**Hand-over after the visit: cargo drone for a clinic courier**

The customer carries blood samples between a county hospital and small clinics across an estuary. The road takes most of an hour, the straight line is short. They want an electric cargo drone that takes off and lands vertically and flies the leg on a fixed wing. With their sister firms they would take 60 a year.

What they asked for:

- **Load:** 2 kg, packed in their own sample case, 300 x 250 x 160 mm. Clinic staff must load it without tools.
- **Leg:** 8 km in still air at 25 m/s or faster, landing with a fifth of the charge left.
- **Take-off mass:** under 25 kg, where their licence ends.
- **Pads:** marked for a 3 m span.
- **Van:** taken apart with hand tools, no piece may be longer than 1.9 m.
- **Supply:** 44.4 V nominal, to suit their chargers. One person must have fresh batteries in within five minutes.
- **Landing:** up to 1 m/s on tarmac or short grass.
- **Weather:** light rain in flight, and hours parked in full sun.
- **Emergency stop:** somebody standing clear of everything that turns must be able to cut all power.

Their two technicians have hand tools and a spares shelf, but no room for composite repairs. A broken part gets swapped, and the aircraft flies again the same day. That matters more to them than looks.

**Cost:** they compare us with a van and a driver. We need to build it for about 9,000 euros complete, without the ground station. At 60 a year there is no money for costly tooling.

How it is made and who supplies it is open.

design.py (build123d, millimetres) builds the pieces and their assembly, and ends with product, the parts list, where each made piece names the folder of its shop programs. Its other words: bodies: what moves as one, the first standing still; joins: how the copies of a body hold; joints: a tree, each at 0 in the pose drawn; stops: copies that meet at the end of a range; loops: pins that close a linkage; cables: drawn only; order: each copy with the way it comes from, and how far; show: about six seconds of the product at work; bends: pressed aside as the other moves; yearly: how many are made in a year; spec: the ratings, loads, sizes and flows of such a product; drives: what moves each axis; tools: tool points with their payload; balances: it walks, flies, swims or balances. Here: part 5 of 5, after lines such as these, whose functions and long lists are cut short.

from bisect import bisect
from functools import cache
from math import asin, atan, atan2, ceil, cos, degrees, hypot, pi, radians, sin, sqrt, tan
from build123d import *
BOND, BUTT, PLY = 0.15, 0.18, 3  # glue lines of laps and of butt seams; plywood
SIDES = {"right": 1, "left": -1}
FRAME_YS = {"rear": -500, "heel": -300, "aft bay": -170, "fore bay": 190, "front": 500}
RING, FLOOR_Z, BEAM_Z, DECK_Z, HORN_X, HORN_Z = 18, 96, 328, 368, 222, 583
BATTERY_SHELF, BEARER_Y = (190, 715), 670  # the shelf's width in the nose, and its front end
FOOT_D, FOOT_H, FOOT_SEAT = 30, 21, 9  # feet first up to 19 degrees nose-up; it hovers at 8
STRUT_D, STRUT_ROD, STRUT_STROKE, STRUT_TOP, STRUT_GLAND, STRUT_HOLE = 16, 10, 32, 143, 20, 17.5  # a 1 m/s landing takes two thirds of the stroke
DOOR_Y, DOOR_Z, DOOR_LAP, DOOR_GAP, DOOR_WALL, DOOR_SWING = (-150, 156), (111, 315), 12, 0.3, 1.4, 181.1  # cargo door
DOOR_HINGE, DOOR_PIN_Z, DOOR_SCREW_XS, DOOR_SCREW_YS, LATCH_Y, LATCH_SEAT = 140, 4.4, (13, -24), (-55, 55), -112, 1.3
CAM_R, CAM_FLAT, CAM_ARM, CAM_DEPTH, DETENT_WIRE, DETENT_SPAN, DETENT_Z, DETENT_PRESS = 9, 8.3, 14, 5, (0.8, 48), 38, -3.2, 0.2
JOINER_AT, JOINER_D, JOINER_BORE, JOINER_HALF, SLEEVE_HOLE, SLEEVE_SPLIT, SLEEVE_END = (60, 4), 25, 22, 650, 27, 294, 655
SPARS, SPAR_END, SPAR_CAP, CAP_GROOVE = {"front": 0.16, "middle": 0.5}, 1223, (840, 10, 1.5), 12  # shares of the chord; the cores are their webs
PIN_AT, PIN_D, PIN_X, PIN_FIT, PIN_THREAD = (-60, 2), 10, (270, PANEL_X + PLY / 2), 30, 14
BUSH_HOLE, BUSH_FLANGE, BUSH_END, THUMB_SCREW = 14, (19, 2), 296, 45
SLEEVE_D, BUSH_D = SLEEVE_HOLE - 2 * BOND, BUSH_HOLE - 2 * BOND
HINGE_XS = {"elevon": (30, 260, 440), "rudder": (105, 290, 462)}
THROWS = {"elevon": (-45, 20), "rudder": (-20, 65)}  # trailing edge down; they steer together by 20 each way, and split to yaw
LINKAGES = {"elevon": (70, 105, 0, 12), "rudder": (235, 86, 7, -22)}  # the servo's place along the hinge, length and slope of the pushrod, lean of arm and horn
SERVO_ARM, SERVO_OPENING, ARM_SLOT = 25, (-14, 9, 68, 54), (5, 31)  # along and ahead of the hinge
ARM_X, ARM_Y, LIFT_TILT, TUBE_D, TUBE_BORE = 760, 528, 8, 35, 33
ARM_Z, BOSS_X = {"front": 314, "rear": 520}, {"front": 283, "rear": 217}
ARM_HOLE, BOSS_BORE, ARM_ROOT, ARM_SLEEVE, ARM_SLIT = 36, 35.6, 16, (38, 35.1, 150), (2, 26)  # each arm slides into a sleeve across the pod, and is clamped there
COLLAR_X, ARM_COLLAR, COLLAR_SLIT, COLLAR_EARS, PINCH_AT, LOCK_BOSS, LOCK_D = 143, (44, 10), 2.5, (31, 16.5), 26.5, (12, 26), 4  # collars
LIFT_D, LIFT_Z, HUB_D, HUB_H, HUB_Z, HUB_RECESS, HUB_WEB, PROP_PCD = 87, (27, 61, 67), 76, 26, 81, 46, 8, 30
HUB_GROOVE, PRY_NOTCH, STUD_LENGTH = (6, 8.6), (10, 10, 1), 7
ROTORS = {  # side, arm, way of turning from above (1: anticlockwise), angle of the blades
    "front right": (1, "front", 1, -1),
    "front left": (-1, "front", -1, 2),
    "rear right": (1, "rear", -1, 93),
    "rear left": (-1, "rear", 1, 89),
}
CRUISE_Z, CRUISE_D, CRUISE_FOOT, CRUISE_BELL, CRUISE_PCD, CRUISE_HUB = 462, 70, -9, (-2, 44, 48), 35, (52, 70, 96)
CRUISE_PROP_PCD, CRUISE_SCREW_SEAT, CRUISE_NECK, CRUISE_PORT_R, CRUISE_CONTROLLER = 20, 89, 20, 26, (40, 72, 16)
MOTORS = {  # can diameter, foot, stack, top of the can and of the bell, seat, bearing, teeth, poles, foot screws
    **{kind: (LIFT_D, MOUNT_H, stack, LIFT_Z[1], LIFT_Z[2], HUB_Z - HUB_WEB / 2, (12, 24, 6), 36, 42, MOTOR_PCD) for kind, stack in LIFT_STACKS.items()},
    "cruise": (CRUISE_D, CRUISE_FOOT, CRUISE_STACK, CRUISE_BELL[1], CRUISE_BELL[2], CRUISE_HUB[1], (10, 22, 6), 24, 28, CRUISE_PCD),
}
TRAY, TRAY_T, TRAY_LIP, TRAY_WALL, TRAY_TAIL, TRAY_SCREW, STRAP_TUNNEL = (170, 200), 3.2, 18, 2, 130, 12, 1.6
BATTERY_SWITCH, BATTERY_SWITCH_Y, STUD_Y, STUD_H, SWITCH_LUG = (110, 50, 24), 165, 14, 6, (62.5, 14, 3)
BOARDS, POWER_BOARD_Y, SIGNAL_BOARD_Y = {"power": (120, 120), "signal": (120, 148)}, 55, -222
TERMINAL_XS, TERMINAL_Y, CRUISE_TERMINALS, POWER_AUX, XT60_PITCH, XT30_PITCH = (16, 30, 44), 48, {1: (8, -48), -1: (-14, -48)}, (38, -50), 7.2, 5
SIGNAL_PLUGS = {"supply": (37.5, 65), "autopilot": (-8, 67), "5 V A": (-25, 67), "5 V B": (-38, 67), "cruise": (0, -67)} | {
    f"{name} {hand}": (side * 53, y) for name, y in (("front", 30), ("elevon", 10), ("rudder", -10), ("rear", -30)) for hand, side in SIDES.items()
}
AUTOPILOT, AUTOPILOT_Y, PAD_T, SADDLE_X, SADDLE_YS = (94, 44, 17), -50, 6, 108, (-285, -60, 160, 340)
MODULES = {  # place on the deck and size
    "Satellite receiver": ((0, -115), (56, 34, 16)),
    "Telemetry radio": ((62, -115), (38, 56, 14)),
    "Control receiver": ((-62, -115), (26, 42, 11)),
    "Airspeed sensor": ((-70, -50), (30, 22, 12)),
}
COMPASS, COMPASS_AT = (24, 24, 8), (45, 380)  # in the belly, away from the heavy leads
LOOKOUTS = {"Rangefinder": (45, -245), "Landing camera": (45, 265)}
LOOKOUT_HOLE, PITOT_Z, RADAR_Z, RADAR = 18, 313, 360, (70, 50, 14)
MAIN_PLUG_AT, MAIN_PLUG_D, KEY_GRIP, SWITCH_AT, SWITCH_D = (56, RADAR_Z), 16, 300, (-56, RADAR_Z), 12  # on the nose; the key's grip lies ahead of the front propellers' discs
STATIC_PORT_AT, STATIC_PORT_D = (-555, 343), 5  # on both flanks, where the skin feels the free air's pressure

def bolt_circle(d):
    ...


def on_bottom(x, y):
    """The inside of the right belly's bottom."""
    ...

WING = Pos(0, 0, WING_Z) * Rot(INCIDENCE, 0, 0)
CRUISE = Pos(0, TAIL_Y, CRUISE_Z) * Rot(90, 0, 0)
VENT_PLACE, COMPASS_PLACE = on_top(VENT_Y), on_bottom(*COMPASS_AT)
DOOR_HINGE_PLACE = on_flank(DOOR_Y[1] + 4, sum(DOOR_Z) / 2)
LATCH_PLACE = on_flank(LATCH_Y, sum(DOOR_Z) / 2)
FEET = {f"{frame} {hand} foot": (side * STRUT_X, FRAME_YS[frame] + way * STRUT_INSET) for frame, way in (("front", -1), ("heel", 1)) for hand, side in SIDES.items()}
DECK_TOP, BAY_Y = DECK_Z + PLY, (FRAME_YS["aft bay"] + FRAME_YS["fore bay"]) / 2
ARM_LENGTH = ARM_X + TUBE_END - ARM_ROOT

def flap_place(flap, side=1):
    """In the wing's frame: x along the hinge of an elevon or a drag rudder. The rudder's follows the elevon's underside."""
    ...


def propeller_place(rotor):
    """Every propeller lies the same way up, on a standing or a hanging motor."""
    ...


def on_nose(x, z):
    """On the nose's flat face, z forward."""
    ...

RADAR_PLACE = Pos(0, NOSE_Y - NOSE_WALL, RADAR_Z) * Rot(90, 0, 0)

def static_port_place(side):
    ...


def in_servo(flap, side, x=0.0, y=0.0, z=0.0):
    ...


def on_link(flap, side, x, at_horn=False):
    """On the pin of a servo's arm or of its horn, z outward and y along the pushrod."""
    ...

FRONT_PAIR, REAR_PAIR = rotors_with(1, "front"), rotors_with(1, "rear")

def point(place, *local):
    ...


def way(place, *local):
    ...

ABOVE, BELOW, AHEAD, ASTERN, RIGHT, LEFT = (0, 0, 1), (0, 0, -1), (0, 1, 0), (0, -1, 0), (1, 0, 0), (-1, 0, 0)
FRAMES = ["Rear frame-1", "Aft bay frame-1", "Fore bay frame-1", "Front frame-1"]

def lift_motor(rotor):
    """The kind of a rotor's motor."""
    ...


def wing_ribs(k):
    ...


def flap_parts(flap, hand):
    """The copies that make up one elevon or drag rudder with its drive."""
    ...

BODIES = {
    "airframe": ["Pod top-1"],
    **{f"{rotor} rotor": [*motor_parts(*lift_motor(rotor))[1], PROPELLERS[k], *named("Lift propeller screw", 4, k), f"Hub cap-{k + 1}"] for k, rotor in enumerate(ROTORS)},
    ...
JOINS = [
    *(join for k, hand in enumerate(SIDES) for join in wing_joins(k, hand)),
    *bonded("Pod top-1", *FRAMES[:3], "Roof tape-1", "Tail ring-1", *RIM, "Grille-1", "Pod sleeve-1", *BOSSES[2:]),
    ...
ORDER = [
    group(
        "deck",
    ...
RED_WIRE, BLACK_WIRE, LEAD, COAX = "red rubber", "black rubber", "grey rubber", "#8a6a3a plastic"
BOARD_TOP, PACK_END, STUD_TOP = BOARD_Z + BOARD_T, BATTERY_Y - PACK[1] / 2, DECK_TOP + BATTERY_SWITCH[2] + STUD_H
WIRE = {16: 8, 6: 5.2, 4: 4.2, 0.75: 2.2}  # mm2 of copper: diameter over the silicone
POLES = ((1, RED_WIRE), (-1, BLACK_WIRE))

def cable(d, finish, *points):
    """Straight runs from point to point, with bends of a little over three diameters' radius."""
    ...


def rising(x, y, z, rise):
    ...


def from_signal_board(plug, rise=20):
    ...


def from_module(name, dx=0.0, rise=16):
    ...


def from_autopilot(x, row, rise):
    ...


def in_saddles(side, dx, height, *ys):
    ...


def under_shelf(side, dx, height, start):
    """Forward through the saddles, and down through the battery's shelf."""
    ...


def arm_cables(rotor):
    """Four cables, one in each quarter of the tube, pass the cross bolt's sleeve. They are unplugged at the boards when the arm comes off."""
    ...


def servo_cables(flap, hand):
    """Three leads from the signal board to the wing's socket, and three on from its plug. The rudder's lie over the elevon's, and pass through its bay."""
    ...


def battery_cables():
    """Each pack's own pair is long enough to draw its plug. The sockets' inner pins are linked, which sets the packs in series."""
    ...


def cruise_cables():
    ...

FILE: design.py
def sensor_cables():
    def lookout(name):
        return [point(on_bottom(*LOOKOUTS[name]), 0, 0, z) for z in (70, 17)]

    def behind(place, depth):
        return [point(place, 0, 0, z) for z in (-depth - 30, -depth)]

    def to_nose(side, dx, height, start, lane):
        return [*under_shelf(side, dx, height, start), *((side * lane, y, DECK_Z - 24) for y in (FRAME_YS["front"] - 20, BEARER_Y + 8))]

    def to_belly(height, y, *end):
        return [*in_saddles(1, 8.6, height, ahead, y), (138, y + 35, DECK_TOP + 4), (138, y + 50, 290), *end]

    (x, y), (_, length, _) = MODULES["Airspeed sensor"]
    ahead, switch = AUTOPILOT_Y + 70, rising(0, BATTERY_SWITCH_Y, STUD_TOP - STUD_H - 3, 34)
    return [
        *(cable(WIRE[0.75], finish, *rising(POWER_AUX[0] + pole * XT30_PITCH / 2, POWER_BOARD_Y + POWER_AUX[1], BOARD_TOP + 6, 30), *rising(SIGNAL_PLUGS["supply"][0] + pole * XT30_PITCH / 2, SIGNAL_BOARD_Y + SIGNAL_PLUGS["supply"][1], BOARD_TOP + 6, 30)[::-1]) for pole, finish in POLES),
        cable(3.6, LEAD, *from_autopilot(28, 0, 38), *from_signal_board("autopilot", 44)[::-1]),
        *(cable(1.8, finish, *from_autopilot(at + 1.25 * pole, 0, 32), *(Vector(p) + (1.25 * pole, 0, 0) for p in from_signal_board(feed, 42)[::-1])) for feed, at in (("5 V A", -28), ("5 V B", -38)) for pole, finish in POLES),
        cable(2.4, LEAD, *from_autopilot(-28, 1, 22), *from_module("Satellite receiver", -20, 26)[::-1]),
        *(cable(2.4, LEAD, *from_autopilot(side * 38, 1, 16), *from_module(name, -6 * side, 24)[::-1]) for side, name in ((1, "Telemetry radio"), (-1, "Control receiver"))),
        cable(2.4, LEAD, *from_autopilot(28, 3, 40), *(Vector(p) + (-5, 0, 0) for p in switch[::-1])),
        cable(3.6, LEAD, *(Vector(p) + (5, 0, 0) for p in switch), (84, BATTERY_SWITCH_Y + 10, DECK_TOP + 55), *to_nose(1, 8.6, 3, 240, 56), *behind(on_nose(*MAIN_PLUG_AT), 20)),
        cable(2.4, LEAD, *from_autopilot(-38, 3, 24), *from_module("Airspeed sensor", 0, 32)[::-1]),
        cable(2.4, LEAD, *from_autopilot(38, 3, 14), *to_belly(11, 260, *(point(COMPASS_PLACE, 0, 0, z) for z in (60, COMPASS[2] - 3)))),
        cable(2.4, LEAD, *from_autopilot(-38, 2, 18), *to_nose(-1, 8.6, 7, ahead, 30), *(point(RADAR_PLACE, 0, 0, z) for z in (RADAR[2] + 16, RADAR[2] - 3))),
        cable(2.4, LEAD, *from_autopilot(38, 2, 18), *to_belly(7, 200, *lookout("Landing camera"))),
        cable(2.4, LEAD, *from_autopilot(38, 0, 26), (76, -160, BOARD_TOP + 46), (76, -226, BOARD_TOP + 10), (76, -232, 290), *lookout("Rangefinder")),
        cable(2.4, LEAD, *from_autopilot(-28, 2, 24), *to_nose(-1, 8.6, 3, ahead, 56), *behind(on_nose(*SWITCH_AT), 16)),
        cable(3.6, "clear", (x, y + length / 2, DECK_TOP + 6), (x, y + length / 2 + 12, DECK_TOP + 6), *to_nose(-1, -8.6, 4, ahead, 40), *behind(on_nose(0, PITOT_Z), 16)),  # hose: total pressure
        *(cable(3.6, "clear", (x + 5 * side, y - length / 2, DECK_TOP + 7), (x + 5 * side, y - length / 2 - 16, DECK_TOP + 7), *crossing, *in_saddles(side, -8.6, 7, -170, -310), (side * 104, -490, STATIC_PORT_AT[1] + 20), *behind(static_port_place(side), 14))
          for side, crossing in ((1, [(-40, -92, DECK_TOP + 44), (70, -120, DECK_TOP + 44)]), (-1, [(-99, -104, DECK_TOP + 7)]))),  # static pressure
    ]


CABLES = [*battery_cables(), *(c for rotor in ROTORS for c in arm_cables(rotor)), *cruise_cables(), *(c for flap in LINKAGES for hand in SIDES for c in servo_cables(flap, hand)), *sensor_cables()]


# ---- The product: pieces and joints
GREY, DARK, BLACK, CARBON = "#66676b paint", "#2a2a2c paint", "black plastic", "#1e1e20 plastic"
LIFT_MOTOR, CRUISE_MOTOR = "outrunner motor 87 mm, stator 79 x 18, 100 rpm/V, 52 V 40 A, sealed bearings", "outrunner motor 70 mm, stator 62 x 34, 24 teeth, 28 poles, 190 rpm/V, 52 V 100 A"
FRONT_LIFT_MOTOR = "outrunner motor 87 mm, stator 79 x 23, 115 rpm/V, 52 V 58 A, sealed bearings"
SERVO, PUSHROD, HINGE = "wing servo 30 x 10 x 35.5, 7.4 V 2 A, 1.1 N m, metal gears", "M2.5 pushrod with two ball links", "aluminium butt hinge 140"
ELEVON_HINGE = "nylon hinge 6 x 39 with a riveted steel pin"
STRUT = "oil-damped spring strut 16 x 122, stroke 32, 75 to 330 N"


def made(material, finish, *names, **words):
    return {name: {"folder": name.lower().replace(" ", "_"), "material": material, "finish": finish} | words for name in names}


def both(*names):
    return [f"{name} {hand}" for name in names for hand in SIDES]


def bought(what, grams, finish=BLACK, **words):
    return {"bought": what, "grams": grams, "finish": finish} | words


def carbon_tube(d, bore, length, work=""):
    return bought(f"carbon tube {d:g} x {bore:g}, {length:g} long{work}", round(0.0012 * (d * d - bore * bore) * length), CARBON, material="carbon fibre")


def tapped(d, pitch, spots, start, end, male=False):
    return [{"male": male, "d": d, "pitch": pitch, "from": [*spot, start], "to": [*spot, end]} for spot in spots]


def motor_pieces(kind, what, grams, seat_threads):
    _, foot, *_, pcd = MOTORS[kind.lower()]
    finishes = {"motor base": DARK, "stator": "steel", "winding": "copper", "bearing": "steel", "shaft": "blackened steel", "bell": "#4c4d52 anodised", "magnets": "nickel"}
    pieces = {f"{kind} {part}": bought(what, mass, finish) for (part, finish), mass in zip(finishes.items(), grams)}
    pieces[f"{kind} motor base"]["threads"] = tapped(4, 0.7, bolt_circle(pcd), foot, foot + 8)
    pieces[f"{kind} bell"]["threads"] = seat_threads
    return pieces


STANDARD = {  # machine screws without a lock nut are set with medium threadlocker
    "TAPPING 2.2x6.5": ["Servo screw"],
    "TAPPING 2.2x9.5": ["Servo cover screw", "Elevon hinge screw", "Rudder hinge screw"],
    "TAPPING 2.9x9.5": ["Latch screw"],
    "ISO7380 M3x8": ["Hinge screw", "Grille screw"],
    "ISO7380 M3x10": ["Panel screw"],
    "ISO10642 M3x10": ["Tail screw"],
    "ISO4762 M3x40": ["Cross bolt"],
    "ISO4762 M2x8": ["Arm link screw"],
    "ISO4762 M2x10": ["Horn link screw"],
    "ISO4762 M3x8": ["Firewall screw"],
    "ISO4762 M3x12": ["Switch screw"],
    "ISO4762 M3x16": ["Board screw", "Mount screw"],
    "ISO4762 M3x25": ["Cruise propeller screw"],
    "ISO4762 M4x10": ["Lift motor screw", "Cruise motor screw"],
    "ISO4762 M4x12": ["Strut screw"],
    "ISO4762 M4x16": ["Lift propeller screw", "Pinch screw"],
    "ISO4762 M4x25": ["Foot screw"],
    "ISO10511 M2": ["Horn link nut"],
    "ISO4035 M6x0.75": ["Antenna nut"],
    "ISO10511 M3": ["Hinge nut", "Grille nut"],
    "ORING 9x2": ["Latch ring"],
    "INSERT M3x5": ["Firewall insert", "Tail insert"],
}
SCREW_FINISHES = {"Tail screw": GREY, "Grille screw": "blackened steel", "Mount screw": "blackened steel", "Cross bolt": "blackened steel", "Cruise propeller screw": "blackened steel"}
STUD_THREAD = tapped(6, 0.75, [(0, 0)], 0, -STUD_LENGTH, male=True)
PROPELLER_SEAT = tapped(4, 0.7, bolt_circle(PROP_PCD), HUB_Z - HUB_WEB / 2, HUB_Z - HUB_WEB / 2 - 10)

PIECES = {
    **made("ASA", GREY, "Pod top", "Fore top", *both("Belly", "Fore belly", "Upper skin", "Lower skin"), "Nose cone", "Hatch", "Cargo door"),
    **made("foam", "#cfe3ee plastic", *both("Inner core", "Outer core")),  # rigid PVC foam
    **made("foam", "black rubber", "Hatch gasket", "Damping pad", "Tray pad", "Pack pad"),
    **made("plywood", "birch", *(name[:-2] for name in FRAMES + wing_ribs(0)), "Heel frame", "Longeron", "Pod rib", "Deck", "Cargo floor", "Floor stringer"),
    **made("plywood", "birch", "Hatch batten", "Short hatch batten", "Nose plate", "Keelson", "Battery shelf", "Shelf bearer"),
    **made("PA12", GREY, "Tail cap", "Hatch frame side", "Hatch frame end", *both("Front boss", "Rear boss", "Wing tip", "Elevon", "Drag rudder", "Servo cover", "Rudder cover")),
    **made("PA12", BLACK, "Grille", "Hub cap", "Latch knob", "Latch cam", "Door frame", "Strut socket", "Cable saddle", *both("Elevon spar", "Servo tray", "Rudder tray")),
    **made("PA12", BLACK, "Battery tray", "Tray rail", "Socket panel", "Stud cover"),
    **made("PA12", "grey plastic", "Hatch rim side", "Hatch rim end", "Tail ring", "Socket holder", *both("Inner nose strip", "Outer nose strip")),
    **made("aluminium 5052-H32", "aluminium", "Firewall"),
    **made("aluminium 6061-T6", "aluminium", "Pin bush"),
    **made("aluminium 6061-T6", "aluminium", "Incidence pin", threads=tapped(6, 1, [(0, 0)], 0, PIN_THREAD)),
    **made("aluminium 6061-T6", "#2a2a2c anodised", "Mount base", "Mount cover", "Arm collar"),
    **made("FR4", "green plastic", "Power board", "Signal board"),
    **{name: {"bought": size} | ({"finish": SCREW_FINISHES[name]} if name in SCREW_FINISHES else {}) for size, names in STANDARD.items() for name in names},
    **motor_pieces("Front lift", FRONT_LIFT_MOTOR, (55, 256, 130, 11, 30, 85, 74), PROPELLER_SEAT),
    **motor_pieces("Lift", LIFT_MOTOR, (55, 200, 110, 11, 30, 85, 58), PROPELLER_SEAT),
    **motor_pieces("Cruise", CRUISE_MOTOR, (55, 278, 100, 10, 65, 95, 88), tapped(3, 0.5, bolt_circle(CRUISE_PROP_PCD), CRUISE_HUB[1], CRUISE_HUB[1] - 10)),
    "Anticlockwise propeller": bought("carbon propeller 724 x 230, anticlockwise, hub grooved for a cap", 90, CARBON),
    "Clockwise propeller": bought("carbon propeller 724 x 230, clockwise, hub grooved for a cap", 90, CARBON),
    "Cruise propeller": bought("carbon pusher propeller 520 x 400", 75, "#303032 plastic"),
    "Lift controller": bought("potted motor controller 60 V 60 A, IP67, with keyed sealed plugs, on a thermal pad", 55),
    "Cruise controller": bought("sealed motor controller 60 V 100 A with plugs, finned sink and fan, 1 K/W", 130),
    "Lamp": bought("navigation lamp 12 V 1 W", 12, "#333335 plastic"),
    "Radio antenna": bought("folding whip antenna", 18, threads=STUD_THREAD),
    "Satellite antenna": bought("helical satellite antenna 29 x 77", 22, threads=STUD_THREAD),
    **{f"{arm.capitalize()} arm": carbon_tube(TUBE_D, TUBE_BORE, ARM_LENGTH, ", drilled to order") for arm in ARM_Z},
    "Arm sleeve": carbon_tube(*ARM_SLEEVE[:2], 2 * ARM_SLEEVE[2], ", drilled and slit to order"),
    "Lock screw": bought("socket cap screw M5 x 10 with a dog point and a locking patch", 3, "steel", threads=tapped(5, 0.8, [(0, 0)], 0, ARM_SLEEVE[0] / 2 + 0.3 - LOCK_BOSS[1], male=True)),
    "Wing joiner": carbon_tube(JOINER_D, JOINER_BORE, 2 * JOINER_HALF),
    "Pod sleeve": carbon_tube(SLEEVE_D, JOINER_D + 0.1, 2 * SLEEVE_SPLIT - 2),
    "Wing sleeve": carbon_tube(SLEEVE_D, JOINER_D + 0.1, SLEEVE_END - SLEEVE_SPLIT, ", one end plugged"),
    "Spar cap": bought("pultruded carbon strip {1:g} x {2:g}, {0:g} long".format(*SPAR_CAP), 19, CARBON, material="carbon fibre"),
    **{name: bought(f"glass-fibre seam tape 30, {length} long, bedded in adhesive", round(0.027 * length), "white fabric", material="fabric")
       for name, length in (("Keel tape", 1560), ("Roof tape", 680), *((name, 620) for name in both("Belly tape")))},
    "Spar hinge leaf": bought(ELEVON_HINGE, 0.3, "white plastic"),
    **{f"{flap.capitalize()} hinge leaf": bought(ELEVON_HINGE, 0.4, "white plastic") for flap in LINKAGES},
    "Detent wire": bought("stainless spring wire {:g}, {:g} long".format(*DETENT_WIRE), 0.2, "steel", material="spring steel", flexible=True),
    **{name: bought(SERVO, 24) for name in both("Servo")},
    **{name: bought(SERVO, 3, "aluminium", threads=tapped(2, 0.4, [(SERVO_ARM, 0)], 3, 0)) for name in both("Servo arm")},
    "Pushrod": bought(PUSHROD, 5, "steel"),
    "Rudder pushrod": bought(PUSHROD, 4.3, "steel"),
    "Link ball": bought(PUSHROD, 0.4, "brass"),
    "Thumb screw": bought("thumb screw M6 x 45 with a locking patch", 14, threads=tapped(6, 1, [(0, 0)], 0, -THUMB_SCREW, male=True)),
    "Tray screw": bought("thumb screw M4 x 12 with a locking patch", 4, threads=tapped(4, 0.7, [(0, 0)], 0, -TRAY_SCREW, male=True)),
    "Wing socket": bought("blind-mate socket with floating contacts, 6 poles, 5 A", 5),
    "Wing plug": bought("blind-mate panel plug, 6 poles, 5 A", 5),
    "Trim nut": bought("bonded anchor nut M4", 2, "steel", threads=tapped(4, 0.7, [(0, 0)], 0, -4.5)),
    "Drain plug": bought("rubber blanking plug for a 3.4 hole", 0.05, "black rubber", material="rubber"),
    "Anchor nut": bought("bonded anchor nut M3", 1.5, "steel", threads=tapped(3, 0.5, [(0, 0)], 0, -4.5)),
    "Lead bush": bought("rubber sealing bush, three leads, for a 10 hole in a 2.5 wall", 0.3, "black rubber", material="rubber"),
    "Firewall bush": bought("rubber cable bush, three leads, for a 12 hole in a 3 wall", 0.4, "black rubber", material="rubber"),
    "Tube grommet": bought("rubber edge grommet for a 30 hole", 1.5, "black rubber", material="rubber"),
    "Board spacer": bought("nylon spacer 3.2 x 6 x 6", 0.2, "white plastic"),
    "Bolt sleeve": bought("glass-fibre tube 5 x 3.2, 34.6 long", 0.7, "white plastic"),
    "Hatch stud": bought("flush quarter-turn stud 3.5 x 11.5, slotted", 1, GREY, material="stainless steel 304"),
    "Hatch receptacle": bought("bond-in spring receptacle 7 x 7 for a quarter-turn stud", 1.2, "steel"),
    "Stud retainer": bought("nylon retaining washer 3.5 x 5.6 x 0.5", 0.02, "white plastic"),
    "Strut barrel": bought(STRUT, 42, "aluminium", threads=tapped(4, 0.7, [(0, 0)], STRUT_TOP, STRUT_TOP - 11)),
    "Strut piston": bought(STRUT, 18, "chrome", threads=tapped(4, 0.7, [(0, 0)], FOOT_H, FOOT_H + 16)),
    "Foot": bought("rubber foot 30 x 21 with steel sleeve and washer", 14, "black rubber", material="rubber"),
    "Fixed hinge leaf": bought(HINGE, 15, GREY),
    "Door hinge leaf": bought(HINGE, 15, GREY),
    "Battery": bought("lithium-polymer pack, 6 cells, 22.2 V 16 Ah 15 C, with protection board, thermistor, balance socket and 250 mm leads", 1800, "#2c4f8a plastic"),
    "Battery plug": bought("keyed latching anti-spark plug with shrouded contacts, 2 poles, 180 A, 300 A for seconds", 24, "#e0b020 plastic"),
    "Battery socket": bought("keyed panel socket, 2 poles, 180 A, 300 A for seconds", 22, "#e0b020 plastic"),
    "Battery strap": bought("webbing strap 20 with buckle", 12, "black fabric", material="fabric"),
    "Cargo strap": bought("webbing strap 20 with cam buckle and two eyes", 16, "black fabric", material="fabric"),
    "Autopilot": bought("flight controller board on its carrier, two supply inputs, 5 V 0.6 A", 75, "#d9731a plastic"),
    "Satellite receiver": bought("two-antenna satellite receiver, 5 V 0.3 A", 35),
    "Telemetry radio": bought("telemetry radio, 5 V 0.8 A", 25),
    "Control receiver": bought("control receiver, 5 V 0.1 A", 10),
    "Compass": bought("compass, 5 V 0.02 A", 6),
    "Airspeed sensor": bought("airspeed sensor, 5 V 0.02 A", 8),
    "Battery switch": bought("solid-state battery switch 58 V 300 A with precharge, 200 A fuse and current sensor", 170),
    "Rangefinder": bought("laser rangefinder, 5 V 0.15 A", 14),
    "Landing camera": bought("landing camera, 5 V 0.2 A", 18),
    "Radar": bought("forward radar, 5 V 0.3 A", 35),
    "Pitot tube": bought("total-pressure probe with flange", 7, "aluminium"),
    "Static port": bought("flush static port", 1, GREY),
    "Main plug": bought(f"loop key and panel socket, 58 V 2 A, with a stiff glass-fibre handle, grip {KEY_GRIP} ahead of the panel", 55, "red plastic"),
    "Safety switch": bought("lit safety push switch, 5 V", 5),
}


def hinge(name, on, place, axis=ABOVE, moves=None, **words):
    return {"name": name, "type": "hinge", "on": on, "moves": moves or name, "at": point(place), "axis": way(place, *axis)} | words


def flap_joints(flap, hand):
    """An elevon and the rudder under it give way to each other. Both ends of a pushrod are ball links"""
    side, name = SIDES[hand], f"{hand} {flap}"
    room = {f"{hand} rudder servo": THROWS["elevon"][1]} if flap == "elevon" else {f"{hand} elevon servo": THROWS["rudder"][0]}
    return [
        hinge(f"{name} servo", "airframe", in_servo(flap, side), RIGHT, range=list(THROWS[flap]), after=room),
        hinge(f"{name} rod", f"{name} servo", on_link(flap, side, 5), (0, 0, side)),
        hinge(name, "airframe", WING * flap_place(flap, side) * Pos(side * HINGE_XS[flap][1], 0, 0), RIGHT),
    ]


JOINTS = [
    *(hinge(f"{rotor} rotor", "airframe", propeller_place(rotor)) for rotor in ROTORS),
    hinge("cruise rotor", "airframe", CRUISE * Pos(0, 0, CRUISE_BELL[1])),
    *(joint for flap in LINKAGES for hand in SIDES for joint in flap_joints(flap, hand)),
    *({"name": foot, "type": "slide", "on": "airframe", "moves": foot, "at": [*spot, FOOT_H + STRUT_STROKE + STRUT_GLAND], "axis": list(ABOVE), "range": [0, STRUT_STROKE],
       "holds_by": [f"Strut barrel-{n}", f"Strut piston-{n}"]} for n, (foot, spot) in enumerate(FEET.items(), 1)),
    hinge("cargo door", "airframe", DOOR_HINGE_PLACE * Pos(0, 0, DOOR_PIN_Z), AHEAD, range=[0, DOOR_SWING], after={"latch": 90}, holds_by="hand"),
    hinge("latch", "cargo door", LATCH_PLACE, BELOW, range=[0, 90], holds_by=["Detent wire-1", "Latch cam-1"]),
]


def lift_drive(rotor):
    kind, k = lift_motor(rotor)
    rated, peak, rpm = (3.2, 4.8, 4600) if rotor in FRONT_PAIR else (2.5, 3.8, 4000)
    return {"joint": f"{rotor} rotor", "by": [f"{kind} {part}-{k + 1}" for part in ("stator", "magnets")], "rated": rated, "peak": peak, "speed": rpm * 6}


def spin(turns):
    return {f"{rotor} rotor": 360 * turns * row[2] for rotor, row in ROTORS.items()}


def flaps(right, left):
    """Elevon and rudder of each wing."""
    return {f"{hand} {flap} servo": angle for hand, angles in zip(SIDES, (right, left)) for flap, angle in zip(LINKAGES, angles)}

UP_20, DOWN_20, SPLIT, LEVEL = (-20, -20), (20, 20), (THROWS["elevon"][0], THROWS["rudder"][1]), (0, 0)
product = {
    "name": "Tailless lift-plus-cruise cargo drone",
    "yearly": 60,
    "pieces": PIECES,
    "bodies": BODIES,
    "joins": JOINS,
    "joints": JOINTS,
    "loops": [
        {"between": [f"{hand} {flap} rod", f"{hand} {flap}"], "at": point(on_link(flap, side, 5, True)), "axis": way(in_servo(flap, side), *RIGHT)} for flap in LINKAGES for hand, side in SIDES.items()
    ],
    "stops": [
        {"joint": "cargo door", "at": DOOR_SWING, "between": ["Latch knob-1", "Fore belly right-1"]},  # the door folds back onto the flank
        *({"joint": "latch", "at": angle, "between": ["Latch cam-1", "Door frame-1"]} for angle in (0, 90)),  # the knob lies level when it is shut
        *({"joint": foot, "at": at, "between": [f"{piece}-{n}", f"Strut barrel-{n}"]} for n, foot in enumerate(FEET, 1) for at, piece in ((0, "Strut piston"), (STRUT_STROKE, "Foot"))),
    ],
    "bends": [["Detent wire-1", "Latch cam-1"]],
    # The aircraft balances on its wing, ahead of the middle of the rotors. The front motors are stronger and wound faster, so that at equal throttle the thrust centres there too.
    # At its cruising speed of 27.5 m/s, 1.3 times the stall, the pusher takes 4.4 N m, an elevon 0.43 and a drag rudder 0.25 N m at most. The wing then carries the weight, trimmed by the elevons.
    # With no tail, the autopilot holds pitch by the elevons, and yaw by splitting an elevon from its rudder: 8 N m at 18 m/s and 19 in cruise, and 3 more from the rotors.
    "drives": [
        *map(lift_drive, ROTORS),
        {"joint": "cruise rotor", "by": ["Cruise stator-1", "Cruise magnets-1"], "rated": 4.4, "peak": 5.0, "speed": 6800 * 6},
        *({"joint": f"{hand} {flap} servo", "by": [flap_parts(flap, hand)[part] for part in ("servo", "arm")], "rated": 0.5, "peak": 1.1, "speed": 400} for flap in LINKAGES for hand in SIDES),
    ],
    "tools": [{"on": "Cargo floor-1", "at": [0, 0, FLOOR_Z + PLY], "payload_kg": 2}],
    "balances": True,
    # Rails. 44.4 V: two packs, each on its plug, in series at the socket panel; by 16 mm2 leads to the battery switch (300 A, 200 A fuse), which opens when the main plug (the stop) is pulled;
    #   on by three 6 mm2 leads and three 85 A terminals a pole to the power board. 67 A in hover, 155 A in transition, 240 A for seconds: the autopilot holds it there by easing the pusher.
    #   Lift: 60 A fuse, 4 mm2 pair in each arm, 60 A controller, three 2.5 mm2 phases (front 30 A in hover, 58 A peak; rear 19 and 40 A); the controller feeds its lamp.
    #   Cruise: 100 A fuse, 85 A terminals, 6 mm2 pair (78 A in cruise, 88 A for seconds), 100 A controller, three 4 mm2 phases (88 A in cruise, 100 A peak). No motor has a brake or an encoder.
    #   Signal board: 5 A fuse on the power board, 0.75 mm2 pair, and a 2 A fuse for each converter.
    # 7.4 V 5 A, twice: signal board, to two of the four servos each (2 A a servo at stall), by three-core leads through the wing plugs.
    # 5 V 3 A, twice: signal board, to both supply inputs of the autopilot; either carries all 2.5 A. The autopilot feeds and reads the receivers, radio, compass,
    #   airspeed and current sensors, rangefinder, camera, radar and safety switch. Its nine outputs return to the signal board, and go on to controllers and servos.
    "cables": CABLES,
    "order": ORDER,
    "show": [
        {"move": spin(3), "seconds": 1, "steady": True},
        {"move": spin(5) | {"cruise rotor": 720}, "seconds": 0.7, "steady": True},
        {"move": spin(6) | {"cruise rotor": 1440} | flaps(DOWN_20, UP_20), "seconds": 0.6, "steady": True},
        {"move": spin(7) | {"cruise rotor": 2160} | flaps(SPLIT, LEVEL), "seconds": 0.7, "steady": True},
        {"move": spin(8) | {"cruise rotor": 2880} | flaps(LEVEL, SPLIT), "seconds": 0.7, "steady": True},
        {"move": spin(10) | {"cruise rotor": 3240} | flaps(LEVEL, LEVEL), "seconds": 0.7, "steady": True},
        {"move": spin(11) | dict.fromkeys(FEET, 20), "seconds": 0.3},
        {"move": dict.fromkeys(FEET, 0), "seconds": 0.4},
        {"move": {"latch": 90}, "seconds": 0.4},
        {"move": {"cargo door": 160}, "seconds": 1},
    ],
    "spec": {"size": [2700, None, None], "grams": 17400, "volts": 44.4},
}
